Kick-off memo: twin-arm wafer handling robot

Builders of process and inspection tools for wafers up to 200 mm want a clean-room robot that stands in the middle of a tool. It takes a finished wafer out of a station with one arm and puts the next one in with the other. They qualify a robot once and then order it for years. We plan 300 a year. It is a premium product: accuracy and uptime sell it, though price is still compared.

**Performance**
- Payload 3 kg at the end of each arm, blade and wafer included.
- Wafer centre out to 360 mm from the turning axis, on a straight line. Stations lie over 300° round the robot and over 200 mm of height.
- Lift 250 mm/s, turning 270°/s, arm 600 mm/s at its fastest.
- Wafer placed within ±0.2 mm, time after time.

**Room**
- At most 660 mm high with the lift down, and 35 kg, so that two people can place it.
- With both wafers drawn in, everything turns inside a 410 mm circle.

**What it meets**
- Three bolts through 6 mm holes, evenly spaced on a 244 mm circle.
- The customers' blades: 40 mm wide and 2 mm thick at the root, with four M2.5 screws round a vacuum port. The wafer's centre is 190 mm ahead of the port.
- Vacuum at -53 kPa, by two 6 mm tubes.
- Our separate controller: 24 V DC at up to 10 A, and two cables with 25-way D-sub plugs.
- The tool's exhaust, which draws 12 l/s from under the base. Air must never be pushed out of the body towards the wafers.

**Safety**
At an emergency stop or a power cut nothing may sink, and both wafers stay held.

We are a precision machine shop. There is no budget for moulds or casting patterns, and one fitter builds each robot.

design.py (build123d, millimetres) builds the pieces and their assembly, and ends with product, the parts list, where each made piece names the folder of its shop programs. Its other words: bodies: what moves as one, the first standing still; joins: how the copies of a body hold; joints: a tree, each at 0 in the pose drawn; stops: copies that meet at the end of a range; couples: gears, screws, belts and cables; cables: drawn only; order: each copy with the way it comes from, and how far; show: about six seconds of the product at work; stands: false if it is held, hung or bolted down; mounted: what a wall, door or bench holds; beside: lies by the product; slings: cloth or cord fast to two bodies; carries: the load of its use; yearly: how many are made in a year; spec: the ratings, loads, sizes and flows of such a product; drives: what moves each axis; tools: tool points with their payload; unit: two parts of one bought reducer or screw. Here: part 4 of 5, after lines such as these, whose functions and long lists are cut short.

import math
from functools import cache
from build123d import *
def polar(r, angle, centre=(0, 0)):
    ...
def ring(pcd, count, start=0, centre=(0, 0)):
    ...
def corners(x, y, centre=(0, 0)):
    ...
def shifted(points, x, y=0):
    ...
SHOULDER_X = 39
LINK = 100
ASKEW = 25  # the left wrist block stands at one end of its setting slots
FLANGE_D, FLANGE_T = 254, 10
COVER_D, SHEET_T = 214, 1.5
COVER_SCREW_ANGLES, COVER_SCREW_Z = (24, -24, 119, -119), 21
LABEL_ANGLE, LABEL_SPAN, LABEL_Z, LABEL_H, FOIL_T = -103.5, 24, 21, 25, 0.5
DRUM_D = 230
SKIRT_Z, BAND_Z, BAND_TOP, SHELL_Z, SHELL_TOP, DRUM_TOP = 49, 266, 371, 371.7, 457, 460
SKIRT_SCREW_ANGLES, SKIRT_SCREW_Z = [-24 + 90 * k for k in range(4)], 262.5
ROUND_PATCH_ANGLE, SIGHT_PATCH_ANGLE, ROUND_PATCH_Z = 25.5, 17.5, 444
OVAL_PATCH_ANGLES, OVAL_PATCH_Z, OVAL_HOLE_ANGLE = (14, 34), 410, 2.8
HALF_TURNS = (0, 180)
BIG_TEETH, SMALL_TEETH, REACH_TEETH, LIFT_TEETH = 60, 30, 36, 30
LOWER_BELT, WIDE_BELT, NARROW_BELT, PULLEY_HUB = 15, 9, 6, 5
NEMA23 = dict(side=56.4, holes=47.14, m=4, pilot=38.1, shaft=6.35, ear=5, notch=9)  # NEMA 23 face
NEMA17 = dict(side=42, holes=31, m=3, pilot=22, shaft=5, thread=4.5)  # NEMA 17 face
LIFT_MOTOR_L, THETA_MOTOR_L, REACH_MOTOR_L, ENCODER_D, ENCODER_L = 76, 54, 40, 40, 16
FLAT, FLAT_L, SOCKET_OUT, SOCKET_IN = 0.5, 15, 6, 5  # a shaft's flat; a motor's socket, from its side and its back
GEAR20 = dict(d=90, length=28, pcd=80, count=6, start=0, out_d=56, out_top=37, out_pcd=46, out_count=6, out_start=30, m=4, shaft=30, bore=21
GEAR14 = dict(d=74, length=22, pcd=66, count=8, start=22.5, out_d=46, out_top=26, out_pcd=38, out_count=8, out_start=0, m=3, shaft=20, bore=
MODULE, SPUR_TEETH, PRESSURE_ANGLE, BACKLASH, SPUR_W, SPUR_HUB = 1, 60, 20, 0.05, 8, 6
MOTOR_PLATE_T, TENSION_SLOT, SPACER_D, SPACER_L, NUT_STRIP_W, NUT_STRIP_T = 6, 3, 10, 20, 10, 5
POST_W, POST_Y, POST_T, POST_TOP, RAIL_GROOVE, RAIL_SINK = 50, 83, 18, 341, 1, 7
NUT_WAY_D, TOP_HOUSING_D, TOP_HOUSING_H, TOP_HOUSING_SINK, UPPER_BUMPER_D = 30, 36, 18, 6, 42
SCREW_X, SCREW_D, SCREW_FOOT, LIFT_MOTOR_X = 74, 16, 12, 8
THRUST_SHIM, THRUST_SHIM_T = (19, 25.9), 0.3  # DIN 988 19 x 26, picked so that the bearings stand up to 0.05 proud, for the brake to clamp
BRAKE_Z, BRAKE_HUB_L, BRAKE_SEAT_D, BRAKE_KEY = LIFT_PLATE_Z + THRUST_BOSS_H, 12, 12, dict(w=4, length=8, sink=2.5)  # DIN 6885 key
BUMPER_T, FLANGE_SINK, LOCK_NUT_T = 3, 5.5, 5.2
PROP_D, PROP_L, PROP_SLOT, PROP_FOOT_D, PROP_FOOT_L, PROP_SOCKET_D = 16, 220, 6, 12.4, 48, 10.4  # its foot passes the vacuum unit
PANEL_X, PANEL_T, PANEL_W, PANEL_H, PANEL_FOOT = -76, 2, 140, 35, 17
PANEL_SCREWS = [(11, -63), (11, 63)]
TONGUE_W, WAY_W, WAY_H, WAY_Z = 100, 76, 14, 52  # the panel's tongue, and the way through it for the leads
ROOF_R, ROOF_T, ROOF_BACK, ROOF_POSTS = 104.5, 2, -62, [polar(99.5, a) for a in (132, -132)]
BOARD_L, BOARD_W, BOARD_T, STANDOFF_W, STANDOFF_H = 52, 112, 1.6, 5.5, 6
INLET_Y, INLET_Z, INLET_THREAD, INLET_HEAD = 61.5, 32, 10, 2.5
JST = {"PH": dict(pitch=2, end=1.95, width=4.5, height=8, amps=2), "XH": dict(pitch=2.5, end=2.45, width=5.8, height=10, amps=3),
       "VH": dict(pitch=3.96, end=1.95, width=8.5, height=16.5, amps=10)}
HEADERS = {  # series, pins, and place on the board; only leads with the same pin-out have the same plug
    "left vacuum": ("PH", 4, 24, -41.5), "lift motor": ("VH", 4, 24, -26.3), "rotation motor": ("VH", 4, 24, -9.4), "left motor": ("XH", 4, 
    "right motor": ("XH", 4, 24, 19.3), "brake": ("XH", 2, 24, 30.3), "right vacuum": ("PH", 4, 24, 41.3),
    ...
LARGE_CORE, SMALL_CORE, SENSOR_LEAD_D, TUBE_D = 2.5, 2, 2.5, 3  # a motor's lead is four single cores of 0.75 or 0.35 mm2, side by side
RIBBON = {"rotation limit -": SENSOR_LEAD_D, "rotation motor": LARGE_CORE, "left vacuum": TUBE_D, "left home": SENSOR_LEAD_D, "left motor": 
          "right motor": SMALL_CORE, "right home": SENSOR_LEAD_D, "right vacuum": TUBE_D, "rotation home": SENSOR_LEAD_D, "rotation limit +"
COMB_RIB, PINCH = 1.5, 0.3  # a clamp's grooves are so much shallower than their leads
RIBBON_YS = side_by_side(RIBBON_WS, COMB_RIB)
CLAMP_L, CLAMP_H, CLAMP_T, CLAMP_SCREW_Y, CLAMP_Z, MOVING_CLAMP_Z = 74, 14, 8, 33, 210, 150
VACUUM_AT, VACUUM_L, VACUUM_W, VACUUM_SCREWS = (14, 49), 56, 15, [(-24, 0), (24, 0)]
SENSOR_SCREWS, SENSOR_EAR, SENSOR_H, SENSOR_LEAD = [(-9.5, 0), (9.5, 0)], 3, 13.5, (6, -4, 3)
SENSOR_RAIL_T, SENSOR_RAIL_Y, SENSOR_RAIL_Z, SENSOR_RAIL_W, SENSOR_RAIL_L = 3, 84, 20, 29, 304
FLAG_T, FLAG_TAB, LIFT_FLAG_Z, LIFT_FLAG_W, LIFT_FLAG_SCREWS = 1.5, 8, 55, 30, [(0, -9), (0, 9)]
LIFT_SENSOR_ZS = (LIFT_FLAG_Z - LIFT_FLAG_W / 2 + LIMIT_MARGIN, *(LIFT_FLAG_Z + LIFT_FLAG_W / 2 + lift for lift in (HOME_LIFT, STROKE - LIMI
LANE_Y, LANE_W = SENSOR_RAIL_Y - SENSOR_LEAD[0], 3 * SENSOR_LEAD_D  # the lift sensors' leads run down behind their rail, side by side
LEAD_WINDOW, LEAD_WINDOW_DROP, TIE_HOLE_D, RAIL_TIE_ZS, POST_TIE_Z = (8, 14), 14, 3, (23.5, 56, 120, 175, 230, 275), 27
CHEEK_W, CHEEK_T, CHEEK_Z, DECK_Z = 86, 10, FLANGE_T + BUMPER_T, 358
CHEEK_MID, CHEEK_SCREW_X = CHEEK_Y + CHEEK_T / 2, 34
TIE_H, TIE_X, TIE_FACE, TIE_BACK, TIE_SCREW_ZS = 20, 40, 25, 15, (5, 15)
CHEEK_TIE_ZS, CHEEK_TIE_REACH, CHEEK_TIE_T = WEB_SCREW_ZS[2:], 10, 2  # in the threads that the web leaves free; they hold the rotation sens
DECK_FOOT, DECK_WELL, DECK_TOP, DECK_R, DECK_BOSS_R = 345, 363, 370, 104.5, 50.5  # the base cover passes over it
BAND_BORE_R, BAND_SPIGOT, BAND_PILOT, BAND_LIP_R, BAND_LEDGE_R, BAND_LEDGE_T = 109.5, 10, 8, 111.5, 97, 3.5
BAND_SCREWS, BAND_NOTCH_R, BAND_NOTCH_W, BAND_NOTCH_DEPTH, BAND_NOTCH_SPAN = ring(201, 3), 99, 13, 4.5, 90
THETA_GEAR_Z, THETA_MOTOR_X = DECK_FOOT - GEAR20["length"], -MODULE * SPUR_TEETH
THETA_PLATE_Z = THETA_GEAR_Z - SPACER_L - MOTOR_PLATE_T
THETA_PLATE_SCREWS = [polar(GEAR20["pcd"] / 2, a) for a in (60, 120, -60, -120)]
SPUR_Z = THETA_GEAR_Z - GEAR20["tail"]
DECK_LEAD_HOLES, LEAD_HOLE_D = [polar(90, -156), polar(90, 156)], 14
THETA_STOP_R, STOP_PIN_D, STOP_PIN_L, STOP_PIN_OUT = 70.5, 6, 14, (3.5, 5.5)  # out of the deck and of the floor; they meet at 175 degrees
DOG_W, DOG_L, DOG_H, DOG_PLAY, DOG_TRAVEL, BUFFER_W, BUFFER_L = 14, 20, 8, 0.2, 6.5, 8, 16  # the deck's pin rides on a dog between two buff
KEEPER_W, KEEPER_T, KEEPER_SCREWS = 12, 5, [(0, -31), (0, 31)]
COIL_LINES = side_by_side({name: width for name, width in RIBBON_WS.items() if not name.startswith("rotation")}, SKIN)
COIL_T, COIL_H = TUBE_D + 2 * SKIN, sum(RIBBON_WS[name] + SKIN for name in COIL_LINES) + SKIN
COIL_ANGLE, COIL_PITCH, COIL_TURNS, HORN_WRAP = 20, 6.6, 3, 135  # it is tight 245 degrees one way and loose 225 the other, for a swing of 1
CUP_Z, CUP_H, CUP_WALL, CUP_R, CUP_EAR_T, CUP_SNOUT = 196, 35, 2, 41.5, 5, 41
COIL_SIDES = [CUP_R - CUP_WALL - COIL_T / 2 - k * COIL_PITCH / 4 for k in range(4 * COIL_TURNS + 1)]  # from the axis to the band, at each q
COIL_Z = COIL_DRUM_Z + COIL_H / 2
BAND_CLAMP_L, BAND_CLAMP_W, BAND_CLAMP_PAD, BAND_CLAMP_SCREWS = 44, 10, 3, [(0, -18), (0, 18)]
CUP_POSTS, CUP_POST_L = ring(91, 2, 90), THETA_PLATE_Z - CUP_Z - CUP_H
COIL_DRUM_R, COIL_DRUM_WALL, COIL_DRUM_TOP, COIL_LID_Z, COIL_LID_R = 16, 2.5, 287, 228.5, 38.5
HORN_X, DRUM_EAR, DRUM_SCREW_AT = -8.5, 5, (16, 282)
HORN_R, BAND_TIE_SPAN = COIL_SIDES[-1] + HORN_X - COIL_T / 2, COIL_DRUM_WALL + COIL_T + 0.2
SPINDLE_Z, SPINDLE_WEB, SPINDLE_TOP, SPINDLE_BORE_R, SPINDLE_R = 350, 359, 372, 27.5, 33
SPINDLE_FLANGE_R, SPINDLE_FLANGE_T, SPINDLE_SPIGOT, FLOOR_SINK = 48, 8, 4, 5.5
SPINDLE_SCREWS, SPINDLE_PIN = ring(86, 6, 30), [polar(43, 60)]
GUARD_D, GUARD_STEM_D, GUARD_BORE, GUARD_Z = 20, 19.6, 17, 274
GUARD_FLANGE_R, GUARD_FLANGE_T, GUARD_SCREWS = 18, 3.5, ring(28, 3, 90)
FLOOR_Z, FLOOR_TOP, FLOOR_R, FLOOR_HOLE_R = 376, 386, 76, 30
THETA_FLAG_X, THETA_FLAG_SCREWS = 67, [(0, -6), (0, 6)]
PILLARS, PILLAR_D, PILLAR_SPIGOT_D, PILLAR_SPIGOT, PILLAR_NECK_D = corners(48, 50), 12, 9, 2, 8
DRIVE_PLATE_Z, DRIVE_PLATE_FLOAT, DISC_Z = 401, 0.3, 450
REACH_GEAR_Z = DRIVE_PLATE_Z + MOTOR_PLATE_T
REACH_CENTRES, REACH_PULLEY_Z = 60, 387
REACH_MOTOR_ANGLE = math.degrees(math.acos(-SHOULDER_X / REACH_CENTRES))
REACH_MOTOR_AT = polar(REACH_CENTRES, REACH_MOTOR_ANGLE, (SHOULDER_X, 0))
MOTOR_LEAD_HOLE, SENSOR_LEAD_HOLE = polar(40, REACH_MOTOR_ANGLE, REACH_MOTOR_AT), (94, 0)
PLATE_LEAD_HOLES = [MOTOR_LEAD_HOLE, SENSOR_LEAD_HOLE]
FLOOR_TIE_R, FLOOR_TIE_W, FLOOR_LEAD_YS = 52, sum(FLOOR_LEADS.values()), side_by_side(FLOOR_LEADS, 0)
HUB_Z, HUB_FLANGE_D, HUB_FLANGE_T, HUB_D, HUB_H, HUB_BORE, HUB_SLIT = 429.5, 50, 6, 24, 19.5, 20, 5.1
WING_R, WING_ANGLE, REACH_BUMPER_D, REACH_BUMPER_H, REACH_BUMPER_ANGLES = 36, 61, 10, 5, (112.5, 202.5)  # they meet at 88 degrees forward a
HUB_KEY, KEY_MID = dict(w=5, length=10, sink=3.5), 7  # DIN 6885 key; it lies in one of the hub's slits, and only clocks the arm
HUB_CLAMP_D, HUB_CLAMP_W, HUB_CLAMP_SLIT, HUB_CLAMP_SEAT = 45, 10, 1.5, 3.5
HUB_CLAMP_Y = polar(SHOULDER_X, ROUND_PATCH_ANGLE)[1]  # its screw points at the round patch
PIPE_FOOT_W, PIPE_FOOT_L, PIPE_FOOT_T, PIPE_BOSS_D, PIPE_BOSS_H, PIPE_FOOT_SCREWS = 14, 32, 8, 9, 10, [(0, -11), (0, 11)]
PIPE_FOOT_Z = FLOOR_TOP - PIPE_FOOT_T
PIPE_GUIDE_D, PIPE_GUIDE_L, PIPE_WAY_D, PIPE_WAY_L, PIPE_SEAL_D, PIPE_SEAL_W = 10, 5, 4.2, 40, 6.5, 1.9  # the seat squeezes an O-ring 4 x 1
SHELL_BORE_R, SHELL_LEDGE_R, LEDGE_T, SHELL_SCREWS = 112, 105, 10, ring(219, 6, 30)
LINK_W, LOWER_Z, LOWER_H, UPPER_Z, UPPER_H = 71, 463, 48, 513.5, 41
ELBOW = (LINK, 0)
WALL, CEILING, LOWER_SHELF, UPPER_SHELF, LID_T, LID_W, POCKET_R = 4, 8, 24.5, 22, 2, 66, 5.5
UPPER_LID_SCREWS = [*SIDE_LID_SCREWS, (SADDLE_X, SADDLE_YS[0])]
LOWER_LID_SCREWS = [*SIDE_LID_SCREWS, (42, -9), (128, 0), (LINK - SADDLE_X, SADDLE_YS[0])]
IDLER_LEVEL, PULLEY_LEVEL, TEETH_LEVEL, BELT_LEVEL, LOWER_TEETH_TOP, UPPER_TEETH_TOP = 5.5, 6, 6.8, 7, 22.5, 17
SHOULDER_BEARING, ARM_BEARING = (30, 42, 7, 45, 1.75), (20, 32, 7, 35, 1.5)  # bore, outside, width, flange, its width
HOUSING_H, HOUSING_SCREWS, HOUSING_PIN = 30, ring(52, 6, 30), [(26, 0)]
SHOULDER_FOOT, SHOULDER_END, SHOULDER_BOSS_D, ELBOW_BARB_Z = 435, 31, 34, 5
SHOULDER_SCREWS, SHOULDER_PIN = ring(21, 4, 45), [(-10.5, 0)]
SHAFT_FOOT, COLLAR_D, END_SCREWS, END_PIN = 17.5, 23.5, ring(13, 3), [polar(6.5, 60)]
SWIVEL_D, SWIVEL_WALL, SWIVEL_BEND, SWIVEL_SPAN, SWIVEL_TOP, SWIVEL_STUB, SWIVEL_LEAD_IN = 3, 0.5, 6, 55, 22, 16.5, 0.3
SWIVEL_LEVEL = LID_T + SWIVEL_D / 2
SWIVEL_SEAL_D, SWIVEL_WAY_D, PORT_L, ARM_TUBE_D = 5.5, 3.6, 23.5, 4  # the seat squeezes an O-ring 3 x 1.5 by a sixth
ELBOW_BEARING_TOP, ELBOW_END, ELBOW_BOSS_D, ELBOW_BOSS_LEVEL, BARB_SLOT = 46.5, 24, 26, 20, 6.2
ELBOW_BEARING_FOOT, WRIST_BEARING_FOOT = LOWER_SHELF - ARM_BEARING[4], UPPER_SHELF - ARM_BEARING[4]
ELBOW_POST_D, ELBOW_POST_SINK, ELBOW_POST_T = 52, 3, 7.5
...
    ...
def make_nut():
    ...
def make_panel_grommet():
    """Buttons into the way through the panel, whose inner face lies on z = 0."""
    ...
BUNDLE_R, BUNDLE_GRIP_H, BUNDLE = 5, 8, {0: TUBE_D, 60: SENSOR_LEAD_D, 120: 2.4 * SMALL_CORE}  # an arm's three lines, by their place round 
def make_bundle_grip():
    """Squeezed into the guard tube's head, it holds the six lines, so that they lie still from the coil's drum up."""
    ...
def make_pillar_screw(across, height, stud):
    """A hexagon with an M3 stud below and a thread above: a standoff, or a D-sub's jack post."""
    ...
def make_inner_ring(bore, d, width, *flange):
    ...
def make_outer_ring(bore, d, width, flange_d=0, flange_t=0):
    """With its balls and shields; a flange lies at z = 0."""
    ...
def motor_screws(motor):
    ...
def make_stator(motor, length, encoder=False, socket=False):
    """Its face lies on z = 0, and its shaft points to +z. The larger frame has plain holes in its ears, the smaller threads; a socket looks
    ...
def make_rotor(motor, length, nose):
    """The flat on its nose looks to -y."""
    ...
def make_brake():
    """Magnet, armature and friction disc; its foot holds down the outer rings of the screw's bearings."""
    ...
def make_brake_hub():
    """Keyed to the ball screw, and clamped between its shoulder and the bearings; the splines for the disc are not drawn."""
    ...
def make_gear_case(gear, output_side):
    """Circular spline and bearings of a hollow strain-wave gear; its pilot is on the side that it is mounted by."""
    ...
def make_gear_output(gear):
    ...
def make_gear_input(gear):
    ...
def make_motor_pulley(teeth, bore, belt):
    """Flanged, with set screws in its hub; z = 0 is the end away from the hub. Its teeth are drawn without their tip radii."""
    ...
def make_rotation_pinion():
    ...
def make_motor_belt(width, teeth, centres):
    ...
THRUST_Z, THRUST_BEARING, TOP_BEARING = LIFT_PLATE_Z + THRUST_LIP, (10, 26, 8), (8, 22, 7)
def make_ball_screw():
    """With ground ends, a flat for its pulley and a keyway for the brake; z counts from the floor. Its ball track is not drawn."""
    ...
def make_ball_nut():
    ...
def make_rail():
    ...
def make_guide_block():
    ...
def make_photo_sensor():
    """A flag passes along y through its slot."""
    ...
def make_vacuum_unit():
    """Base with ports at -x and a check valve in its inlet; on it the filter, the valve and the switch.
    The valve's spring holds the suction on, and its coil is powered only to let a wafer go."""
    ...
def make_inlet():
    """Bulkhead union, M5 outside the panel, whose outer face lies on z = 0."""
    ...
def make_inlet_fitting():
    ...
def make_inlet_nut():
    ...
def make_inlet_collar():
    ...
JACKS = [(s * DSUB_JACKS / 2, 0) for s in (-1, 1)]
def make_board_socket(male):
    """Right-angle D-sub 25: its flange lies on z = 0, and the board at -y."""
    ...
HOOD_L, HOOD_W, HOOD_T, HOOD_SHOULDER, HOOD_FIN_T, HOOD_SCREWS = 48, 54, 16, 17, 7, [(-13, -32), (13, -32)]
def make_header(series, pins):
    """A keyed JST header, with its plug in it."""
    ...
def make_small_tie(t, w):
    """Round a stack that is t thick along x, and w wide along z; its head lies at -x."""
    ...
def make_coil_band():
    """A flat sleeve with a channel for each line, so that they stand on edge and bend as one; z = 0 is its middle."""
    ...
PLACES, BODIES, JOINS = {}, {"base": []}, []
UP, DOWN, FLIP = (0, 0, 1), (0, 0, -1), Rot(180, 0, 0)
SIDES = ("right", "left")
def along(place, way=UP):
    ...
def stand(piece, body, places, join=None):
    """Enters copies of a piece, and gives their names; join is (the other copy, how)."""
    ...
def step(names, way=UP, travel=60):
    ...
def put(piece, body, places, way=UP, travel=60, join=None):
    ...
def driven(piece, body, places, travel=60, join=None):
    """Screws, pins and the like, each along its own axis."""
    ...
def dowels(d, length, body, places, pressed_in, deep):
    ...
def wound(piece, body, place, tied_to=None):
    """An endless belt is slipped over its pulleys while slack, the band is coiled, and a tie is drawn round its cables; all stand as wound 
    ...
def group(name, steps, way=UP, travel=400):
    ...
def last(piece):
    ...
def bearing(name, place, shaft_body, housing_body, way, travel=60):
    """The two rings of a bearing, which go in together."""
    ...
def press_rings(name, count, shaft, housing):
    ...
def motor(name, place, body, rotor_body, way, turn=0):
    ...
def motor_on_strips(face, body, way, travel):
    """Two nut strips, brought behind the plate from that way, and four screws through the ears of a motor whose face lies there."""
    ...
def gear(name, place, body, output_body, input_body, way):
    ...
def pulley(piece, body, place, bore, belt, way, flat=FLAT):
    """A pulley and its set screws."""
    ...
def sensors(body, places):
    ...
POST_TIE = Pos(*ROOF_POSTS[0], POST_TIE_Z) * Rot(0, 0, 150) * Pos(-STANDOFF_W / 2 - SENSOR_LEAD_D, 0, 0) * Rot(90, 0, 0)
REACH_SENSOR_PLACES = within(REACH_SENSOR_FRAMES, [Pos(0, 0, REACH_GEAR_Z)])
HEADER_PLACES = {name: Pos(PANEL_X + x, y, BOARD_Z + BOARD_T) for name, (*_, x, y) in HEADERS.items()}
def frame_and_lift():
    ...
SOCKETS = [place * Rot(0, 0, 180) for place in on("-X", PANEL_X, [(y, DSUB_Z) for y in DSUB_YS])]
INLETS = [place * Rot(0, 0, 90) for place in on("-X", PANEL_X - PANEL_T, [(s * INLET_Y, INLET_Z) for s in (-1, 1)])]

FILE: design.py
def connector_bay():
    """With the deck on and the frame still open, the deck's ten lines are laid in both clamps and plugged in at the board."""
    moving, fixed, screws = on("-X", -TIE_FACE, [(0, MOVING_CLAMP_Z)]), on("+X", PANEL_X, [(0, CLAMP_Z)]), [(s * CLAMP_SCREW_Y, 0) for s in (-1, 1)]
    steps = driven("Cable clamp", "carriage", moving) + driven("Screw M3x16", "carriage", within(moving, on("+Z", CLAMP_T, screws)), 20)
    panel = put("Connector panel", "base", [Pos(PANEL_X, 0, FLANGE_T)])
    panel += driven("Panel grommet", "base", on("+X", PANEL_X, [(0, WAY_Z)]), join=("Connector panel-1", "snap"))
    steps += group("panel", panel, (-1, 0, 0), 80)
    steps += put("Cable clamp", "base", fixed, (0, -1, 0), 120) + driven("Screw M3x16", "base", within(fixed, on("-Z", -PANEL_T, screws)), 20)
    steps += driven("Nut", "base", within(fixed, on("+Z", CLAMP_T, screws)), 10)
    steps += driven("Screw M4x10", "base", on("+Z", FLANGE_T + PANEL_T, shifted(PANEL_SCREWS, PANEL_X)))
    steps += driven("Vacuum inlet", "base", INLETS)
    for inlet, s in zip(INLETS, (-1, 1)):
        steps += [{"put": stand("Inlet nut", "base", [inlet * Pos(0, 0, -PANEL_T) * FLIP]), "path": [[12, 0, 0], [0, 0, 10], [0, 80 * s, 0]]}]
    steps += driven("Jack post", "base", within(SOCKETS, on("+Z", PANEL_T, JACKS)))
    steps += driven("Roof post", "base", on("+Z", FLANGE_T, ROOF_POSTS)) + wound("Post tie", "base", POST_TIE, "Roof post-1")
    steps += put("Bay roof", "base", [Pos(0, 0, FLANGE_T + PANEL_H)], (-1, 0, 0))
    return steps + driven("Screw M3x6", "base", on("+Z", FLANGE_T + PANEL_H + ROOF_T, ROOF_POSTS))


def base_cover():
    steps = put("Base cover", "base", [Rot(0, 0, 180) * Pos(0, 0, FLANGE_T)], UP, 400)
    steps += driven("Pan screw M4x8", "base", radial(COVER_D / 2, COVER_SCREW_Z, COVER_SCREW_ANGLES))
    for fitting in within(INLETS, [Pos(0, 0, INLET_HEAD)]):
        names = stand("Inlet fitting", "base", [fitting])
        names += stand("Inlet collar", "base", [fitting * Pos(0, 0, 6.5)], (names[0], "press"))  # it comes snapped into its fitting
        steps += step(names, (-1, 0, 0))
    label = Rot(0, 0, LABEL_ANGLE) * Pos(0, 0, LABEL_Z)
    return steps + put("Rating plate", "base", [label], along(label, (1, 0, 0)), join=("Base cover-1", "glue"))


def rotation_stop():
    place = Pos(-THETA_STOP_R, 0, DECK_Z)
    dog = put("Stop dog", "carriage", [place])
    dog += driven("Stop pin", "carriage", on("+Z", DECK_TOP + STOP_PIN_OUT[0] - STOP_PIN_L, [(-THETA_STOP_R, 0)]), join=("Stop dog-1", "press"))
    dog += put("Buffer", "carriage", [place * Pos(0, s * (DOG_L + BUFFER_L) / 2, 0) for s in (-1, 1)], join=("Stop dog-1", "glue"))
    steps = group("stop dog", dog, DOWN, 40) + put("Dog keeper", "carriage", [place * Pos(0, 0, -KEEPER_T)], DOWN)
    return steps + driven("Screw M3x12", "carriage", within([place], on("-Z", -KEEPER_T, KEEPER_SCREWS)))


COIL = Rot(0, 0, COIL_ANGLE)


def coil_cassette():
    steps = put("Coil drum", "turret", [COIL], DOWN, join=("Guard tube-1", "clamp"))
    steps += driven("Screw M3x16", "turret", within([COIL], on("+Y", DRUM_EAR, [DRUM_SCREW_AT])), 20)
    steps += driven("Nut", "turret", within([COIL], on("-Y", -DRUM_EAR, [DRUM_SCREW_AT])), 10)
    steps += wound("Coil band", "carriage", COIL * Pos(0, 0, COIL_Z))
    steps += wound("Band tie", "turret", COIL * Pos(HORN_X, 0, COIL_Z) * Rot(0, 0, 160 + HORN_WRAP) * Pos(HORN_R + COIL_T - BAND_TIE_SPAN, 0, 0), "Coil drum-1")
    steps += driven("Cup post", "carriage", on("-Z", THETA_PLATE_Z, CUP_POSTS))
    steps += put("Coil cup", "carriage", [COIL * Pos(0, 0, CUP_Z)], DOWN)
    steps += driven("Screw M3x10", "carriage", on("-Z", CUP_Z + CUP_H - CUP_EAR_T, CUP_POSTS))
    clamp = within([COIL], BAND_CLAMP)
    steps += [{"put": stand("Band clamp", "carriage", clamp), "path": [along(COIL, (1, 0, 0)), along(COIL, (0, 40, 0))]}]
    return steps + driven("Screw M3x10", "carriage", within(clamp, on("-Z", -BAND_CLAMP_PAD, BAND_CLAMP_SCREWS)), 30)


def rotation_motor():
    """With its pinion, turned by half a tooth, it slides into the plate's fork and into mesh; the teeth are greased."""
    face, turn = Pos(THETA_MOTOR_X, 0, THETA_PLATE_Z), 180 / SPUR_TEETH
    pinion = Pos(THETA_MOTOR_X, 0, SPUR_Z) * Rot(0, 0, turn - 90)
    drive = motor("Rotation motor", face * Rot(0, 0, -90), "carriage", "rotation rotor", DOWN, turn) + put("Rotation pinion", "rotation rotor", [pinion])
    drive += driven("Set screw M3x4", "rotation rotor", within([pinion], radial(NEMA23["shaft"] / 2 - FLAT + 4, SPUR_HUB / 2, [-90])), 20)
    return [{"group": "rotation motor", "steps": drive}, {"put": ["@rotation motor"], "path": [[0, 0, -1.8], [-70, 0, 0]]}] + motor_on_strips(face, "carriage", (-1, 0, 0), 70)


def rotation_drive():
    """The deck with stop, gear, motor, spindle and coil; it is wired on the bench."""
    steps = put("Deck", "carriage", [Pos(0, 0, DECK_FOOT)]) + rotation_stop()
    steps += gear("Rotation gear", Pos(0, 0, THETA_GEAR_Z), "carriage", "turret", "rotation input", DOWN)
    steps += driven("Screw M4x35", "carriage", on("-Z", THETA_GEAR_Z, ring(GEAR20["pcd"], 2)))
    steps += put("Rotation wheel", "rotation input", [Pos(0, 0, SPUR_Z)], DOWN)
    steps += driven("Set screw M3x4", "rotation input", radial(GEAR20["shaft"] / 2 + 4, SPUR_Z + SPUR_HUB / 2, WHEEL_SCREW_ANGLES), 20)
    steps += put("Plate spacer", "carriage", on("+Z", THETA_GEAR_Z - SPACER_L, THETA_PLATE_SCREWS), DOWN)
    steps += put("Rotation motor plate", "carriage", [Pos(0, 0, THETA_PLATE_Z)], DOWN)
    steps += driven("Screw M4x60", "carriage", on("-Z", THETA_PLATE_Z, THETA_PLATE_SCREWS), 80) + rotation_motor()
    steps += put("Spindle", "turret", [Pos(0, 0, SPINDLE_Z)])
    steps += driven("Screw M4x12", "turret", on("+Z", SPINDLE_WEB, output_screws(GEAR20)))
    steps += put("Guard tube", "turret", [Pos(0, 0, SPINDLE_WEB)], UP, 100, ("Spindle-1", "press"))
    steps += driven("Screw M3x8", "turret", on("+Z", SPINDLE_WEB + GUARD_FLANGE_T, GUARD_SCREWS))
    steps += put("Bundle grip", "turret", [Pos(0, 0, SPINDLE_WEB)], join=("Guard tube-1", "press"))
    steps += dowels(4, 12, "turret", on("+Z", SPINDLE_TOP, SPINDLE_PIN), "Spindle-1", 6)
    steps += sensors("carriage", THETA_SENSOR_PLACES)
    steps += put("Cable bush", "carriage", on("+Z", DECK_TOP, DECK_LEAD_HOLES), join=("Deck-1", "press"))
    return group("deck", steps + coil_cassette(), UP, 200) + driven("Screw M5x16", "carriage", on("+Z", DECK_TOP - 5.5, corners(CHEEK_SCREW_X, CHEEK_MID)))


def cheek_ties():
    """On the cheeks' free edges, pointing inward; they are drawn tight once the leads are taut from the deck."""
    places = [seat * Rot(0, 0, 90 + 90 * s) for s in (-1, 1) for seat in on("-X", -CHEEK_W / 2, [(s * CHEEK_MID, z) for z in CHEEK_TIE_ZS])]
    steps = []
    for place in places:
        steps += driven("Cheek tie", "carriage", [place]) + driven("Screw M4x10", "carriage", [place * Pos(0, 0, CHEEK_TIE_T)])
    return steps


def band_and_skirt():
    steps = put("Middle band", "carriage", [Pos(0, 0, BAND_Z)]) + put("Skirt", "carriage", [Pos(0, 0, SKIRT_Z)], DOWN)
    steps += driven("Pan screw M3x6", "carriage", radial(DRUM_D / 2, SKIRT_SCREW_Z, SKIRT_SCREW_ANGLES))
    return group("band", steps, UP, 360) + driven("Screw M3x10", "carriage", on("+Z", DECK_TOP + BAND_LEDGE_T, BAND_SCREWS))


def vacuum_pipe(side, frame):
    foot = frame * Pos(0, 0, PIPE_FOOT_Z)
    steps = put("Pipe foot", "turret", [foot]) + put("Vacuum pipe", "turret", [frame], UP, 30, (last("Pipe foot"), "glue"))
    steps += driven("Barb", "turret", within([foot], on("-X", -PIPE_FOOT_W / 2, [(0, PIPE_FOOT_T / 2)])))
    return group(f"{side} pipe", steps, UP, 40) + driven("Screw M3x10", "turret", within([foot], on("+Z", PIPE_FOOT_T - 3.2, PIPE_FOOT_SCREWS)))


def reach_drive(k):
    side, turn, arm, stepper = SIDES[k], Rot(0, 0, HALF_TURNS[k]), ARM_FRAMES[k], REACH_MOTOR_FRAMES[k]
    lower, top = f"{side} lower link", HUB_Z + HUB_FLANGE_T
    steps = put("Drive plate", "turret", [turn * Pos(0, 0, DRIVE_PLATE_Z)]) + sensors("turret", REACH_SENSOR_PLACES[k:k + 1])
    steps += put("Cable bush", "turret", within([turn], on("+Z", REACH_GEAR_Z, PLATE_LEAD_HOLES)), join=(last("Drive plate"), "press"))
    steps += wound("Plate tie", "turret", arm * PLATE_TIE_SEATS[k] * Pos(0, 0, DRIVE_PLATE_Z) * Rot(0, -90, 0), last("Drive plate"))  # drawn tight once the lead is plugged in
    steps += gear("Reach gear", arm * Pos(0, 0, REACH_GEAR_Z), "turret", lower, f"{side} input", UP)
    steps += driven("Screw M3x12", "turret", within([arm], on("-Z", DRIVE_PLATE_Z, case_screws(GEAR14))))
    steps += motor("Reach motor", stepper * Pos(0, 0, REACH_GEAR_Z) * FLIP, "turret", f"{side} rotor", UP, turn=90)
    steps += driven("Screw M3x10", "turret", within([stepper], on("-Z", DRIVE_PLATE_Z, motor_screws(NEMA17))))
    steps += pulley("Reach pulley", f"{side} input", arm * Rot(0, 0, -90) * Pos(0, 0, REACH_PULLEY_Z), GEAR14["shaft"], NARROW_BELT, DOWN, flat=0)
    steps += pulley("Reach motor pulley", f"{side} rotor", stepper * Rot(0, 0, -90) * Pos(0, 0, REACH_PULLEY_Z), NEMA17["shaft"], NARROW_BELT, DOWN)
    steps += wound("Reach belt", "turret", arm * Rot(0, 0, REACH_MOTOR_ANGLE) * Pos(0, 0, REACH_PULLEY_Z + 1.5))
    bumpers = within([arm], on("+Z", REACH_GEAR_Z + GEAR14["length"], [polar(GEAR14["pcd"] / 2, (1 - 2 * k) * a) for a in REACH_BUMPER_ANGLES]))
    steps += put("Reach bumper", "turret", bumpers) + driven("Screw M3x12", "turret", within(bumpers, on("+Z", REACH_BUMPER_H)))
    steps += put("Coupling hub", lower, [arm * Pos(0, 0, HUB_Z)]) + put("Reach flag", lower, [FLAG_FRAMES[k] * Pos(0, 0, top)])
    steps += driven("Button screw M3x10", lower, within([arm], on("+Z", top + FLAG_T, output_screws(GEAR14))))
    collar = arm * Rot(0, 0, ROUND_PATCH_ANGLE) * Pos(0, 0, ROUND_PATCH_Z)
    steps += put("Clamp collar", lower, [collar], join=(last("Coupling hub"), "clamp"))
    steps += driven("Screw M5x12", lower, within([collar], on("+X", HUB_CLAMP_SEAT, [(HUB_CLAMP_Y, 0)])), 30)  # it is tightened last, through the shell
    return group(f"{side} reach drive", steps, UP, 80)


def reach_drives():
    floor = put("Turret floor", "turret", [Pos(0, 0, SPINDLE_TOP)])
    floor += driven("Stop pin", "turret", on("-Z", FLOOR_Z - STOP_PIN_OUT[1] + STOP_PIN_L, [(THETA_STOP_R, 0)]), join=("Turret floor-1", "press"))
    for frame in FLOOR_TIE_FRAMES:  # threaded on the bench, and drawn tight over the leads before the drives go on
        floor += wound("Floor tie", "turret", frame * Pos(0, 0, FLOOR_TOP + SENSOR_LEAD_D) * Rot(0, 0, 90) * Rot(0, 90, 0), "Turret floor-1")
    steps = group("floor", floor, UP, 40)
    steps += driven("Screw M4x16", "turret", on("+Z", FLOOR_TOP - FLOOR_SINK, SPINDLE_SCREWS))
    steps += put("Rotation flag", "turret", [Pos(THETA_FLAG_X, 0, FLOOR_TOP)])
    steps += driven("Screw M3x8", "turret", on("+Z", FLOOR_TOP + FLAG_T, shifted(THETA_FLAG_SCREWS, THETA_FLAG_X)))
    for side, frame in zip(SIDES, ARM_FRAMES):
        steps += vacuum_pipe(side, frame)
    steps += put("Lower pillar", "turret", on("+Z", FLOOR_TOP, PILLARS))
    return steps + reach_drive(0) + reach_drive(1) + put("Upper pillar", "turret", on("+Z", REACH_GEAR_Z, PILLARS))

def shoulder_cartridge(side, frame):
    """Housing, bearings and shaft, with the lower belt laid round the teeth."""
    lower, low = f"{side} lower link", frame * Pos(0, 0, LOWER_Z)
    steps = put("Shoulder housing", "turret", [frame * Pos(0, 0, SHELL_TOP)])
    steps += dowels(3, 8, "turret", within([frame], on("-Z", SHELL_TOP, HOUSING_PIN)), last("Shoulder housing"), 4)
    steps += bearing("Shoulder bearing", frame * Pos(0, 0, SHOULDER_COLLAR_TOP), lower, "turret", DOWN)
    steps += put("Shoulder spacer", lower, [frame * Pos(0, 0, SHOULDER_COLLAR_TOP + SHOULDER_BEARING[2])])
    steps += bearing("Shoulder bearing", low * Pos(0, 0, SHOULDER_BOSS_LEVEL) * FLIP, lower, "turret", UP)
    steps += put("Shoulder shaft", lower, [frame * Pos(0, 0, SHOULDER_FOOT)], DOWN, 80)
    shaft = last("Shoulder shaft")
    press_rings("Shoulder bearing", 2, shaft, last("Shoulder housing"))
    steps += driven("Key", lower, within([frame], on("-X", -HUB_BORE / 2, [(0, SHOULDER_FOOT + KEY_MID)])), join=(shaft, "press"))
    steps += put("Pipe seal", lower, [frame * Pos(0, 0, SHOULDER_FOOT + PIPE_GUIDE_L + PIPE_SEAL_W / 2)], DOWN)
    steps += put("Pipe guide", lower, [frame * Pos(0, 0, SHOULDER_FOOT)], DOWN, join=(shaft, "press"))
    steps += driven("Elbow barb", lower, within([low], on("+Z", SHOULDER_END)))
    steps += dowels(3, 8, lower, within([low], on("+Z", SHOULDER_END, SHOULDER_PIN)), shaft, 4)
    return group(f"{side} cartridge", steps + wound("Lower belt", lower, low * Pos(0, 0, BELT_LEVEL)), DOWN, 80)


def bearing_pair(name, frame, foot, top, link_body, shaft_body, shaft, link):
    """Two flanged bearings back to back, and their spacer."""
    steps = bearing("Arm bearing", frame * Pos(0, 0, foot), shaft_body, link_body, DOWN)
    steps += put(f"{name} spacer", shaft_body, [frame * Pos(0, 0, foot + ARM_BEARING[2])])
    steps += bearing("Arm bearing", frame * Pos(0, 0, top) * FLIP, shaft_body, link_body, UP)
    press_rings("Arm bearing", 2, shaft, link)
    return steps


def sealed_shaft(name, frame, body):
    """Its O-ring goes in with vacuum grease."""
    steps = put(f"{name} shaft", body, [frame * Pos(0, 0, SHAFT_FOOT)])
    steps += dowels(3, 8, body, within([frame], on("-Z", SHAFT_FOOT, END_PIN)), last(f"{name} shaft"), 4)
    return steps + put("O-ring", body, [frame * Pos(0, 0, SHAFT_FOOT + PIPE_SEAL_W / 2)], DOWN)


def shaft_pulley(name, frame, body):
    """It goes into the slack belt while the link is open and the idler is out, with the arm folded square in a fixture; it clamps the bearings."""
    wheel = put(f"{name} pulley", body, [frame * Pos(0, 0, PULLEY_LEVEL)]) + put("Tube bush", body, [frame * Pos(0, 0, PULLEY_FLOOR)])
    steps = group(last(f"{name} pulley").lower(), wheel, DOWN, 60)
    return steps + driven("Screw M3x12", body, within([frame], on("-Z", PULLEY_LEVEL + PULLEY_DISH, END_SCREWS)))


def idler(piece, screw, body, frame, belt, jack_x, idler_y):
    lever = frame * Pos(jack_x - 2 * LEVER_ARM, idler_y, lever_level(belt))
    steps = put("Tension lever", body, [lever], DOWN) + driven("Screw M3x8", body, within([lever], on("-Z", 3)))
    steps += [{"put": stand(piece, body, [frame * Pos(jack_x - LEVER_ARM, idler_y, IDLER_LEVEL)]), "path": [along(frame, (0, 2, 0)), [0, 0, -40]]}]
    return steps + driven(screw, body, within([frame], on("-Z", IDLER_LEVEL, [(jack_x - LEVER_ARM, idler_y)])))


def pipe_and_lid(body, frame, pipe, lid_piece, lid_screws):
    """The link's tube is pushed on to the swivel pipe, which then plugs into the shaft."""
    steps = put("Swivel pipe", body, [pipe], DOWN) + put(lid_piece, body, [frame], DOWN)
    return steps + driven("Sunk screw M2.5x6", body, within([frame], on("-Z", 0, lid_screws)))


def jack_screw(body, frame, link, belt, jack_x, idler_y, length):
    """Tightens a belt from outside; a patch covers it."""
    steps = driven(f"Set screw M4x{length}", body, within([frame], on("+Y", idler_y + LEVER_W / 2 + length, [(jack_x, lever_level(belt) + LEVER_T / 2)])))
    return steps + driven("Link patch", body, within([frame], on("+Y", LINK_W / 2, [(jack_x, PATCH_LEVEL)])), join=(link, "glue"))


def arm(side, frame):
    """Each belt goes into its open link together with its fixed pulley."""
    lower, upper, wrist, n = f"{side} lower link", f"{side} upper link", f"{side} wrist", SIDES.index(side) + 1
    low, high, to_elbow = frame * Pos(0, 0, LOWER_Z), frame * Pos(0, 0, UPPER_Z), Pos(*ELBOW)
    post = low * to_elbow * Pos(0, 0, LOWER_H - ELBOW_POST_SINK)
    steps = put("Lower link", lower, [low]) + shoulder_cartridge(side, frame)
    JOINS.append([f"Coupling hub-{n}", f"Shoulder shaft-{n}", "clamp"])
    steps += driven("Screw M4x20", lower, within([low], on("+Z", LOWER_H - 4.5, SHOULDER_SCREWS)))
    steps += bearing_pair("Elbow", low * to_elbow, ELBOW_BEARING_FOOT, ELBOW_BEARING_TOP, lower, upper, f"Elbow shaft-{n}", last("Lower link"))
    steps += dowels(3, 8, lower, within([post], on("+Z", 0, ELBOW_POST_PIN)), last("Lower link"), 4)

    elbow = sealed_shaft("Elbow", low * to_elbow, upper)
    elbow += driven("Elbow barb", upper, [high * Pos(LINK, 0, ELBOW_END) * Rot(0, 0, 180)])
    elbow += dowels(3, 8, upper, within([high * to_elbow], on("+Z", ELBOW_END, END_PIN)), last("Elbow shaft"), 4)
    elbow += put("Elbow post", lower, [post]) + wound("Upper belt", upper, high * Pos(0, 0, BELT_LEVEL))
    link = put("Upper link", upper, [high])
    link += bearing_pair("Wrist", high, WRIST_BEARING_FOOT, UPPER_H, upper, wrist, f"Wrist shaft-{n}", last("Upper link")) + sealed_shaft("Wrist", high, wrist)
    link += group(f"{side} elbow shaft", elbow, DOWN, 80)
    link += driven("Screw M3x25", upper, within([high * to_elbow], on("+Z", UPPER_H - CAP_SPIGOT, END_SCREWS)))
    link += put("Elbow cap", upper, [high * to_elbow * Pos(0, 0, UPPER_H)])
    link += driven("Sunk screw M3x12", upper, within([high * to_elbow], on("+Z", UPPER_H + CAP_H, CAP_SCREWS)))
    link += shaft_pulley("Wrist", high, wrist) + idler("Idler", "Pan screw M4x16", upper, high, WIDE_BELT, UPPER_JACK_X, UPPER_IDLER_Y)
    link += pipe_and_lid(upper, high, high, "Upper lid", UPPER_LID_SCREWS)

    guards = within([low * to_elbow], on("+Z", LOWER_SHELF - BELT_GUARD_L, ELBOW_POST_SCREWS[::2]))
    steps += group(upper, link, UP, 60) + driven("Screw M3x30", lower, within([low * to_elbow], on("-Z", LOWER_SHELF, ELBOW_POST_SCREWS[1:2])))
    steps += shaft_pulley("Elbow", low * to_elbow, upper) + put("Belt guard", lower, guards, DOWN) + driven("Screw M3x45", lower, within(guards, [FLIP]))
    steps += idler("Wide idler", "Pan screw M4x22", lower, low, LOWER_BELT, LOWER_JACK_X, LOWER_IDLER_Y)
    steps += pipe_and_lid(lower, low, low * to_elbow * Rot(0, 0, 180), "Lower lid", LOWER_LID_SCREWS)
    steps += jack_screw(lower, low, last("Lower link"), LOWER_BELT, LOWER_JACK_X, LOWER_IDLER_Y, 10)
    steps += jack_screw(upper, high, last("Upper link"), WIDE_BELT, UPPER_JACK_X, UPPER_IDLER_Y, 12)
    return group(f"{side} arm", steps, UP, 60) + driven("Screw M3x12", "turret", within([frame], on("-Z", DISC_Z, HOUSING_SCREWS)))


def turret_top():
    steps = put("Top disc", "turret", [Pos(0, 0, DISC_Z)])
    steps += put("Turret shell", "turret", [Pos(0, 0, SHELL_Z)], DOWN)
    steps += driven("Sunk screw M3x8", "turret", on("+Z", DRUM_TOP, SHELL_SCREWS))
    for side, frame in zip(SIDES, ARM_FRAMES):
        steps += arm(side, frame)
    steps = group("turret top", steps, UP, 120) + driven("Screw M5x80", "turret", on("+Z", DRUM_TOP - 5.2, PILLARS), 110)
    for piece, angles, z in (("Round patch", (ROUND_PATCH_ANGLE, SIGHT_PATCH_ANGLE), ROUND_PATCH_Z), ("Oval patch", OVAL_PATCH_ANGLES, OVAL_PATCH_Z)):
        for place in [Rot(0, 0, a + b) * Pos(0, 0, z) for a in angles for b in HALF_TURNS]:
            steps += put(piece, "turret", [place], along(place, (1, 0, 0)), join=("Turret shell-1", "glue"))
    return steps


RIGHT_WRIST, LEFT_WRIST = Pos(SHOULDER_X, 0, WRIST_Z), Pos(-SHOULDER_X, 0, WRIST_Z) * Rot(0, 0, -ASKEW)


def right_wrist():
    body, seat = "right wrist", RIGHT_WRIST * Pos(-SHOULDER_X, 0, RIGHT_TOP)
    block_steps = put("Right wrist block", body, [RIGHT_WRIST])
    block_steps += put("Right duct strip", body, [RIGHT_WRIST * Pos(0, 0, RIGHT_TOP - BLADE_T - THICK_STRIP[1])], join=("Right wrist block-1", "glue"))
    block_steps += put("O-ring", body, [seat * Pos(0, PORT_Y, -BLADE_T - SEAL_DEPTH / 2)])
    block_steps += put("Blanking shim", body, [seat * Pos(0, 0, -BLADE_T)]) + put("Blade clamp", body, [seat])
    block_steps += driven("Sunk screw M2.5x8", body, within([seat], on("+Z", BLADE_CLAMP_T, BLADE_SCREWS)))
    return group("right block", block_steps, UP, 40) + driven("Screw M3x10", body, within([RIGHT_WRIST], on("+Z", WRIST_SCREW_LEVEL, ring(WRIST_PCD, 4, 45))))


def wrists():
    body, post, bar = "left block", LEFT_WRIST * Pos(*BRACKET_PORT, FOOT_TOP), LEFT_WRIST * Pos(0, 0, BAR_UNDER)
    foot = put("Left wrist foot", body, [LEFT_WRIST])
    foot += put("Foot duct strip", body, [LEFT_WRIST * Pos(0, 0, FOOT_TOP - FOIL_T)], join=("Left wrist foot-1", "glue"))
    foot += put("O-ring", body, [post * Pos(0, 0, SEAL_DEPTH / 2)]) + put("Bracket post", body, [post])
    foot += driven("Screw M3x12", body, within([LEFT_WRIST], on("-Z", FOOT_UNDER + 3.2, BRACKET_SCREWS)))
    steps = [s for side, frame in zip(SIDES, ARM_FRAMES) for s in put("O-ring", f"{side} wrist", [frame * Pos(0, 0, WRIST_Z + WRIST_SOCKET - SEAL_DEPTH / 2)])]
    steps += group("left foot", foot, UP, 40)
    steps += driven("Heading screw", "left wrist", within([Pos(-SHOULDER_X, 0, WRIST_Z)], on("+Z", WRIST_SCREW_LEVEL, ring(WRIST_PCD, 4, 45))))
    steps += right_wrist() + put("O-ring", body, [post * Pos(0, 0, BRACKET_POST_H - SEAL_DEPTH / 2)])
    clamp = bar * Pos(SHOULDER_X, 0, BAR_T)
    top = put("Bracket bar", body, [bar]) + put("Bar duct strip", body, [bar * Pos(0, 0, BAR_REBATE)], DOWN, join=("Bracket bar-1", "glue"))
    top += put("O-ring", body, [bar * Pos(*BAR_DUCT[1], BAR_T - BLADE_T - SEAL_DEPTH / 2)], join=("Bracket bar-1", "press"))  # it is squeezed once a blade is fitted
    top += driven("Blade clamp", body, [clamp]) + driven("Sunk screw M2.5x10", body, within([clamp], on("+Z", BLADE_CLAMP_T, BLADE_SCREWS)))
    return steps + group("bracket bar", top, UP, 30) + driven("Screw M3x12", body, within([bar], on("+Z", BAR_T - 3.2, BRACKET_SCREWS)))


def lying(x, y, z, heading, nose_down=0, roll=0):
    """A plug of the loose cables, by the middle of its face; at heading 0 it looks toward -y."""
    return Pos(x, y, z) * Rot(0, 0, heading) * Rot(90 + nose_down, 0, 0) * Rot(0, 0, roll)


PLUGS = [lying(-403, -96, HOOD_T / 2, 1), lying(-131, -54, 15, 15, 0, 15.5), lying(-287, -48, 16, 32, 14), lying(-195, -24, 29, -6, 12, 72)]
TIE_AT = (-296, 149)


def loose_cables():
    steps = put("Socket plug", "base", PLUGS[::2]) + put("Pin plug", "base", PLUGS[1:2], (-0.707, 0, 0.707), 30) + put("Pin plug", "base", PLUGS[3:])
    return steps + wound("Cable tie", "base", Pos(*TIE_AT) * Rot(0, 0, 100) * Rot(90, 0, 0))


ORDER = frame_and_lift() + rotation_drive() + cheek_ties() + connector_bay() + base_cover() + band_and_skirt() + reach_drives() + turret_top() + wrists() + loose_cables()
ORDER += put("Service prop", "base", [Pos(-390, -160, PROP_D / 2) * Rot(0, 90, 0)])  # it lies beside the robot until it is needed


# ======== Cables

def run(d, finish, *legs):
    """A lead or tube along corner points, bent to 3.1 diameters or to a point's fourth number; each leg is a body and its points."""
    marks = [(body, Vector(p[:3])) for body, *points in legs for p in points]
    radii = [(*p, 3.1 * d)[3] for _, *points in legs for p in points]
    through = [(*marks[0], (marks[1][1] - marks[0][1]).normalized())]
    for (_, a), (body, b), (_, c), r in zip(marks, marks[1:], marks[2:], radii[1:]):
        before, after = (b - a).normalized(), (c - b).normalized()
        setback = min(r * math.tan(math.radians(before.get_angle(after)) / 2), (b - a).length, (c - b).length)
        for point, way in ((b - before * setback, before), (b + after * setback, after)):
            if (point - through[-1][1]).length > 0.5 and (point - marks[-1][1]).length > 0.5:
                through.append((body, point, way))
    through.append((*marks[-1], (marks[-1][1] - marks[-2][1]).normalized()))
    return {"d": d, "finish": finish, "through": [[body, [round(v, 2) for v in p], [round(v, 3) for v in way]] for body, p, way in through]}


def spots(frame, *points):
    return [tuple((frame * Pos(*p)).position) for p in points]


def from_header(name, z):
    """From the top of a plug straight up to z."""
    x, y, foot = HEADER_PLACES[name].position
    return [(x, y, foot + JST[HEADERS[name][0]]["height"]), (x, y, z)]


RISER_X, HUMP_Z, LOOP_BOTTOM, FAN_ZS = -99, 231, 57, (170, 183)


def service_loop(name, start=None):
    """From its header or from start through the panel, up behind the tongue and over it; then the U that hangs between the two clamps."""
    d, y = RIBBON[name], RIBBON_YS[name]
    fixed, moving = PANEL_X + (d - PINCH) / 2, -TIE_FACE - (d - PINCH) / 2
    level = WAY_Z - 1
    return [("base", *(start or from_header(name, level)), (RISER_X, y, level), (RISER_X, y, HUMP_Z), (fixed, y, HUMP_Z),
             *[(x, y, LOOP_BOTTOM, (moving - fixed) / 2) for x in (fixed, moving)]),
            ("carriage", (moving, y, FAN_ZS[0]))]


def through_coil(name, angle, top):
    """From the moving clamp to the cup's snout, in its channel of the band to the horn, and up the drum and the guard tube."""
    rank, z, sides = list(COIL_LINES).index(name), COIL_Z + COIL_LINES[name], COIL_SIDES
    outside, bend = (-sides[0], CUP_SNOUT + 9.5 + 3 * rank), -sides[-1] - HORN_X
    inside = polar(21 - 1.4 * rank, 45, (HORN_X - bend * math.tan(math.radians(22.5)), bend))
    turns = [(*spots(COIL * Rot(0, 0, 90 * k), (-a, -b, z))[0], (a + b) / 2) for k, (a, b) in enumerate(zip(sides, sides[1:]))]
    horn = [(*p, -bend) for p in spots(COIL, (-sides[-1], bend, z), (HORN_X - bend * math.tan(math.radians(22.5)), bend, z))]
    horn += spots(COIL, (*inside, z), (*inside, COIL_LID_Z + 12))
    x, y = polar(BUNDLE_R, angle)
    return [("carriage", *spots(COIL, (*outside, FAN_ZS[1]), (*outside, z)), *turns, *horn, (x, y, GUARD_Z - 18)), ("turret", (x, y, top))]


def over_floor(side, kind, angle, tie):
    """Through the coil, and from the guard tube straight along the turret's floor and through its tie."""
    name = f"{side} {kind}"
    level = FLOOR_TOP + RIBBON[name] / 2
    return [*through_coil(name, angle, level), ("turret", *spots(tie, (9, FLOOR_LEAD_YS[kind], level)))]


def reach_motor_lead(side, k):
    turn, under = Rot(0, 0, HALF_TURNS[k]), DRIVE_PLATE_Z - 8
    z, tied = REACH_GEAR_Z + REACH_MOTOR_L - SOCKET_IN, over_floor(side, "motor", 120 + HALF_TURNS[k], FLOOR_TIE_FRAMES[k])
    way = spots(turn, (*MOTOR_LEAD_HOLE, under), (*MOTOR_LEAD_HOLE, z), (*polar(NEMA17["side"] / 2 + SOCKET_OUT, REACH_MOTOR_ANGLE, REACH_MOTOR_AT), z))
    return run(SMALL_CORE, "black PVC", *service_loop(f"{side} motor"), *tied, ("turret", *way))


def reach_sensor_lead(side, k):
    turn, under, level = Rot(0, 0, HALF_TURNS[k]), DRIVE_PLATE_Z - 7, REACH_GEAR_Z + SENSOR_LEAD[2]
    (x, y, z), tied = SENSOR_LEAD, over_floor(side, "home", 60 + HALF_TURNS[k], FLOOR_TIE_FRAMES[1 - k])
    way = spots(turn, (*SENSOR_LEAD_HOLE, under), (*SENSOR_LEAD_HOLE, level + 1))
    way += spots(ARM_FRAMES[k] * PLATE_TIE_SEATS[k], *[(0, s * (1 - 2 * k), REACH_GEAR_Z + SENSOR_LEAD_D / 2) for s in (-3, 3)])
    return run(SENSOR_LEAD_D, "grey PVC", *service_loop(f"{side} home"), *tied, ("turret", *way, *spots(REACH_SENSOR_PLACES[k], (x, y - 12, z), SENSOR_LEAD)))


def body_tube(side, k):
    """From the filter to the foot of the pipe under the shoulder."""
    port, level = (VACUUM_AT[0] - 18.5, (1 - 2 * k) * VACUUM_AT[1], WAY_Z - 1), PIPE_FOOT_Z + PIPE_FOOT_T / 2
    return run(TUBE_D, "#6fa8dc plastic", *service_loop(f"{side} vacuum", [port, (-28, *port[1:])]), *through_coil(f"{side} vacuum", HALF_TURNS[k], level),
               ("turret", *spots(ARM_FRAMES[k], (-PIPE_FOOT_W / 2 - 2.5, 0, level))))


def link_tube(body, frame, shaft_top):
    """From the barb on a link's driving shaft to its swivel pipe; all three turn as one, so nothing bends or twists it."""
    level, stub = shaft_top + ELBOW_BARB_Z, LINK - SWIVEL_SPAN
    return run(ARM_TUBE_D, "#6fa8dc plastic", (body, *spots(frame, (3, 0, level), (stub, 0, level), (stub, 0, SWIVEL_LEVEL + SWIVEL_BEND))))


def lower_tube(side, k):
    return link_tube(f"{side} lower link", ARM_FRAMES[k] * Pos(0, 0, LOWER_Z), SHOULDER_END)


def upper_tube(side, k):
    return link_tube(f"{side} upper link", ARM_FRAMES[k] * Pos(LINK, 0, UPPER_Z) * Rot(0, 0, 180), ELBOW_END)


def rotation_sensor_lead(name, place, hole_at, aside):
    """From the moving clamp up a cheek's edge, tied there until it is past the pinion, and through the deck."""
    x, y = hole_at[0], hole_at[1] + aside
    lane = (-CHEEK_W / 2 - CHEEK_TIE_T - SENSOR_LEAD_D / 2, math.copysign(CHEEK_MID - CHEEK_TIE_REACH, y) + aside)
    return run(SENSOR_LEAD_D, "grey PVC", *service_loop(name),
               ("carriage", (*lane, FAN_ZS[1]), (*lane, CHEEK_TIE_ZS[-1] + 6), (x, y, DECK_Z - 6), (x, y, DECK_TOP + SENSOR_LEAD[2]), *spots(place, SENSOR_LEAD)))


def lift_sensor_lead(name, place, k):
    """Down the roof's post, along the flange far under the flag, up the back of the sensor rail, and out through its window."""
    (x, y, z), level, floor = spots(place, SENSOR_LEAD)[0], 41, FLANGE_T + 3
    aside, window = (k - 1) * SENSOR_LEAD_D, LIFT_SENSOR_ZS[k] - LEAD_WINDOW_DROP
    post, lane = spots(POST_TIE, (SENSOR_LEAD_D / 2, 0, aside))[0][:2], (SENSOR_LEAD_D / 2 - POST_W / 2, LANE_Y + aside)
    return run(SENSOR_LEAD_D, "grey PVC", ("base", *from_header(name, level), (aside - 55.5, 50 + k, level), (*post, level), (*post, floor),
                                           (*lane, floor), (*lane, window - 1.5), (x, y, window + 6), (x, y, z)))


def coil(finish, start, end, *points):
    """One of the two loose cables, from plug to plug."""
    ends = [spots(plug, (0, 0, -HOOD_L))[0] for plug in (start, end)]
    marks = [Vector(p) for p in (ends[0], *points, ends[1])]
    ways = [along(start, DOWN), *[(b - a).normalized() for a, b in zip(marks, marks[2:])], along(end)]
    return {"d": 11, "finish": finish, "through": [["base", [round(v, 1) for v in p], [round(v, 3) for v in way]] for p, way in zip(marks, ways)]}


def placed(piece, shape):
    return [place * shape for place in PLACES[piece]]


if __name__ == "__main__":
    assembly = Compound(children=[
        *placed("Base flange", make_base_flange()),  # Base flange
        *placed("Cover lug", make_cover_lug()),  # Cover lug
        *placed("Junction board", make_junction_board()),  # Junction board
        *placed("Guide post", make_guide_post()),  # Guide post
        *placed("Carriage cheek", make_carriage_cheek()),  # Carriage cheek
        *placed("Plate spacer", make_plate_spacer()),  # Plate spacer
        *placed("Lift plate", make_lift_plate()),  # Lift plate
        *placed("Nut strip", make_nut_strip()),  # Nut strip
        *placed("Nut plate", make_nut_plate()),  # Nut plate
        *placed("Tie bar", make_tie_bar()),  # Tie bar
        *placed("Carriage web", make_carriage_web()),  # Carriage web
        *placed("Top bridge", make_top_bridge()),  # Top bridge
        *placed("Top housing", make_top_housing()),  # Top housing
        *placed("Sensor rail", make_sensor_rail()),  # Sensor rail
        *placed("Lift flag", make_lift_flag()),  # Lift flag
        *placed("Cable clamp", make_cable_clamp()),  # Cable clamp
        *placed("Connector panel", make_connector_panel()),  # Connector panel
        *placed("Bay roof", make_bay_roof()),  # Bay roof
        *placed("Base cover", make_base_cover()),  # Base cover
        *placed("Rating plate", make_rating_plate()),  # Rating plate
        *placed("Deck", make_deck()),  # Deck
        *placed("Stop dog", make_stop_dog()),  # Stop dog
        *placed("Dog keeper", make_dog_keeper()),  # Dog keeper
        *placed("Rotation wheel", make_rotation_wheel()),  # Rotation wheel
        *placed("Rotation motor plate", make_rotation_motor_plate()),  # Rotation motor plate
        *placed("Spindle", make_spindle()),  # Spindle
        *placed("Guard tube", make_guard_tube()),  # Guard tube
        *placed("Coil drum", make_coil_drum()),  # Coil drum
        *placed("Coil cup", make_coil_cup()),  # Coil cup
        *placed("Band clamp", make_band_clamp()),  # Band clamp
        *placed("Middle band", make_middle_band()),  # Middle band
        *placed("Skirt", make_skirt()),  # Skirt
        *placed("Turret floor", make_turret_floor()),  # Turret floor
        *placed("Rotation flag", make_rotation_flag()),  # Rotation flag
        *placed("Pipe foot", make_pipe_foot()),  # Pipe foot
        *placed("Lower pillar", make_lower_pillar()),  # Lower pillar
        *placed("Drive plate", make_drive_plate()),  # Drive plate
        *placed("Coupling hub", make_coupling_hub()),  # Coupling hub
        *placed("Reach flag", make_reach_flag()),  # Reach flag
        *placed("Upper pillar", make_upper_pillar()),  # Upper pillar
        *placed("Top disc", make_top_disc()),  # Top disc
        *placed("Turret shell", make_turret_shell()),  # Turret shell
        *placed("Shoulder housing", make_shoulder_housing()),  # Shoulder housing
        *placed("Shoulder spacer", make_shoulder_spacer()),  # Shoulder spacer
        *placed("Shoulder shaft", make_shoulder_shaft()),  # Shoulder shaft
        *placed("Pipe guide", make_pipe_guide()),  # Pipe guide
        *placed("Lower link", make_lower_link()),  # Lower link

        *placed("Elbow spacer", make_elbow_spacer()),  # Elbow spacer
        *placed("Elbow shaft", make_elbow_shaft()),  # Elbow shaft
        *placed("Elbow pulley", make_elbow_pulley()),  # Elbow pulley
        *placed("Elbow post", make_elbow_post()),  # Elbow post
        *placed("Tension lever", make_tension_lever()),  # Tension lever
        *placed("Belt guard", make_belt_guard()),  # Belt guard
        *placed("Swivel pipe", make_swivel_pipe()),  # Swivel pipe
        *placed("Lower lid", make_lower_lid()),  # Lower lid
        *placed("Upper link", make_upper_link()),  # Upper link
        *placed("Wrist spacer", make_wrist_spacer()),  # Wrist spacer
        *placed("Wrist shaft", make_wrist_shaft()),  # Wrist shaft
        *placed("Wrist pulley", make_wrist_pulley()),  # Wrist pulley
        *placed("Upper lid", make_upper_lid()),  # Upper lid
        *placed("Elbow cap", make_elbow_cap()),  # Elbow cap
        *placed("Left wrist foot", make_left_wrist_foot()),  # Left wrist foot
        *placed("Foot duct strip", make_foot_duct_strip()),  # Foot duct strip
        *placed("Bracket post", make_bracket_post()),  # Bracket post
        *placed("Right wrist block", make_right_wrist_block()),  # Right wrist block
        *placed("Right duct strip", make_right_duct_strip()),  # Right duct strip
        *placed("Blanking shim", make_blanking_shim()),  # Blanking shim
        *placed("Blade clamp", make_blade_clamp()),  # Blade clamp
        *placed("Bracket bar", make_bracket_bar()),  # Bracket bar
        *placed("Bar duct strip", make_bar_duct_strip()),  # Bar duct strip
        *placed("Service prop", make_service_prop()),  # Service prop
        *placed("Lower bumper", make_ring(0, 10, -BUMPER_T, 0, edge=0.8)),  # Lower bumper
        *placed("Standoff", make_pillar_screw(STANDOFF_W, STANDOFF_H, 6)),  # Standoff
        *placed("Motor socket", make_board_socket(male=True)),  # Motor socket
        *placed("Signal socket", make_board_socket(male=False)),  # Signal socket
        *placed("Header PH 4-way", make_header("PH", 4)),  # Header PH 4-way
        *placed("Header PH 5-way", make_header("PH", 5)),  # Header PH 5-way
        *placed("Header VH 4-way", make_header("VH", 4)),  # Header VH 4-way
        *placed("Header XH 2-way", make_header("XH", 2)),  # Header XH 2-way
        *placed("Header XH 3-way", make_header("XH", 3)),  # Header XH 3-way
        *placed("Header XH 4-way", make_header("XH", 4)),  # Header XH 4-way
        *placed("Guide rail", make_rail()),  # Guide rail
        *placed("Guide block", make_guide_block()),  # Guide block
        *placed("Vacuum unit", make_vacuum_unit()),  # Vacuum unit
        *placed("Thrust shim", make_ring(*THRUST_SHIM, 0, THRUST_SHIM_T)),  # Thrust shim
        *placed("Thrust bearing inner ring", make_inner_ring(*THRUST_BEARING)),  # Thrust bearing inner ring
        *placed("Thrust bearing outer ring", make_outer_ring(*THRUST_BEARING)),  # Thrust bearing outer ring
        *placed("Lift motor stator", make_stator(NEMA23, LIFT_MOTOR_L, encoder=True)),  # Lift motor stator
        *placed("Lift motor rotor", make_rotor(NEMA23, LIFT_MOTOR_L, 24)),  # Lift motor rotor
        *placed("Lift brake", make_brake()),  # Lift brake
        *placed("Lift brake hub", make_brake_hub()),  # Lift brake hub
        *placed("Brake key", make_key(**BRAKE_KEY)),  # Brake key
        *placed("Ball screw", make_ball_screw()),  # Ball screw
        *placed("Ball nut", make_ball_nut()),  # Ball nut
        *placed("Lock nut", make_lock_nut()),  # Lock nut
        *placed("Screw pulley", make_motor_pulley(LIFT_TEETH, 8, WIDE_BELT)),  # Screw pulley
        *placed("Lift motor pulley", make_motor_pulley(LIFT_TEETH, NEMA23["shaft"], WIDE_BELT)),  # Lift motor pulley
        *placed("Lift belt", make_motor_belt(WIDE_BELT, LIFT_TEETH, SCREW_X - LIFT_MOTOR_X)),  # Lift belt
        *placed("Upper bumper", make_ring(NUT_WAY_D, UPPER_BUMPER_D, 0, BUMPER_T)),  # Upper bumper
        *placed("Top bearing inner ring", make_inner_ring(*TOP_BEARING)),  # Top bearing inner ring
        *placed("Top bearing outer ring", make_outer_ring(*TOP_BEARING)),  # Top bearing outer ring
        *placed("Photo sensor", make_photo_sensor()),  # Photo sensor
        *placed("Rail tie", make_small_tie(SENSOR_RAIL_T + SENSOR_LEAD_D, LANE_W)),  # Rail tie
        *placed("Panel grommet", make_panel_grommet()),  # Panel grommet
        *placed("Nut", make_nut()),  # Nut
        *placed("Vacuum inlet", make_inlet()),  # Vacuum inlet
        *placed("Inlet nut", make_inlet_nut()),  # Inlet nut
        *placed("Jack post", make_pillar_screw(4.8, 4.2, 6)),  # Jack post
        *placed("Roof post", make_pillar_screw(STANDOFF_W, PANEL_H, 6)),  # Roof post
        *placed("Post tie", make_small_tie(STANDOFF_W + SENSOR_LEAD_D, LANE_W)),  # Post tie
        *placed("Inlet fitting", make_inlet_fitting()),  # Inlet fitting
        *placed("Inlet collar", make_inlet_collar()),  # Inlet collar
        *placed("Rotation gear case", make_gear_case(GEAR20, output_side=True)),  # Rotation gear case
        *placed("Rotation gear output", make_gear_output(GEAR20)),  # Rotation gear output
        *placed("Rotation gear input", make_gear_input(GEAR20)),  # Rotation gear input
        *placed("Rotation motor stator", make_stator(NEMA23, THETA_MOTOR_L, socket=True)),  # Rotation motor stator
        *placed("Rotation motor rotor", make_rotor(NEMA23, THETA_MOTOR_L, 21)),  # Rotation motor rotor
        *placed("Rotation pinion", make_rotation_pinion()),  # Rotation pinion
        *placed("Bundle grip", make_bundle_grip()),  # Bundle grip
        *placed("Stop pin", make_dowel(STOP_PIN_D, STOP_PIN_L)),  # Stop pin
        *placed("Buffer", make_buffer()),  # Buffer
        *placed("Cup post", make_pillar_screw(STANDOFF_W, CUP_POST_L, 6)),  # Cup post
        *placed("Coil band", make_coil_band()),  # Coil band
        *placed("Band tie", make_small_tie(BAND_TIE_SPAN, COIL_H)),  # Band tie
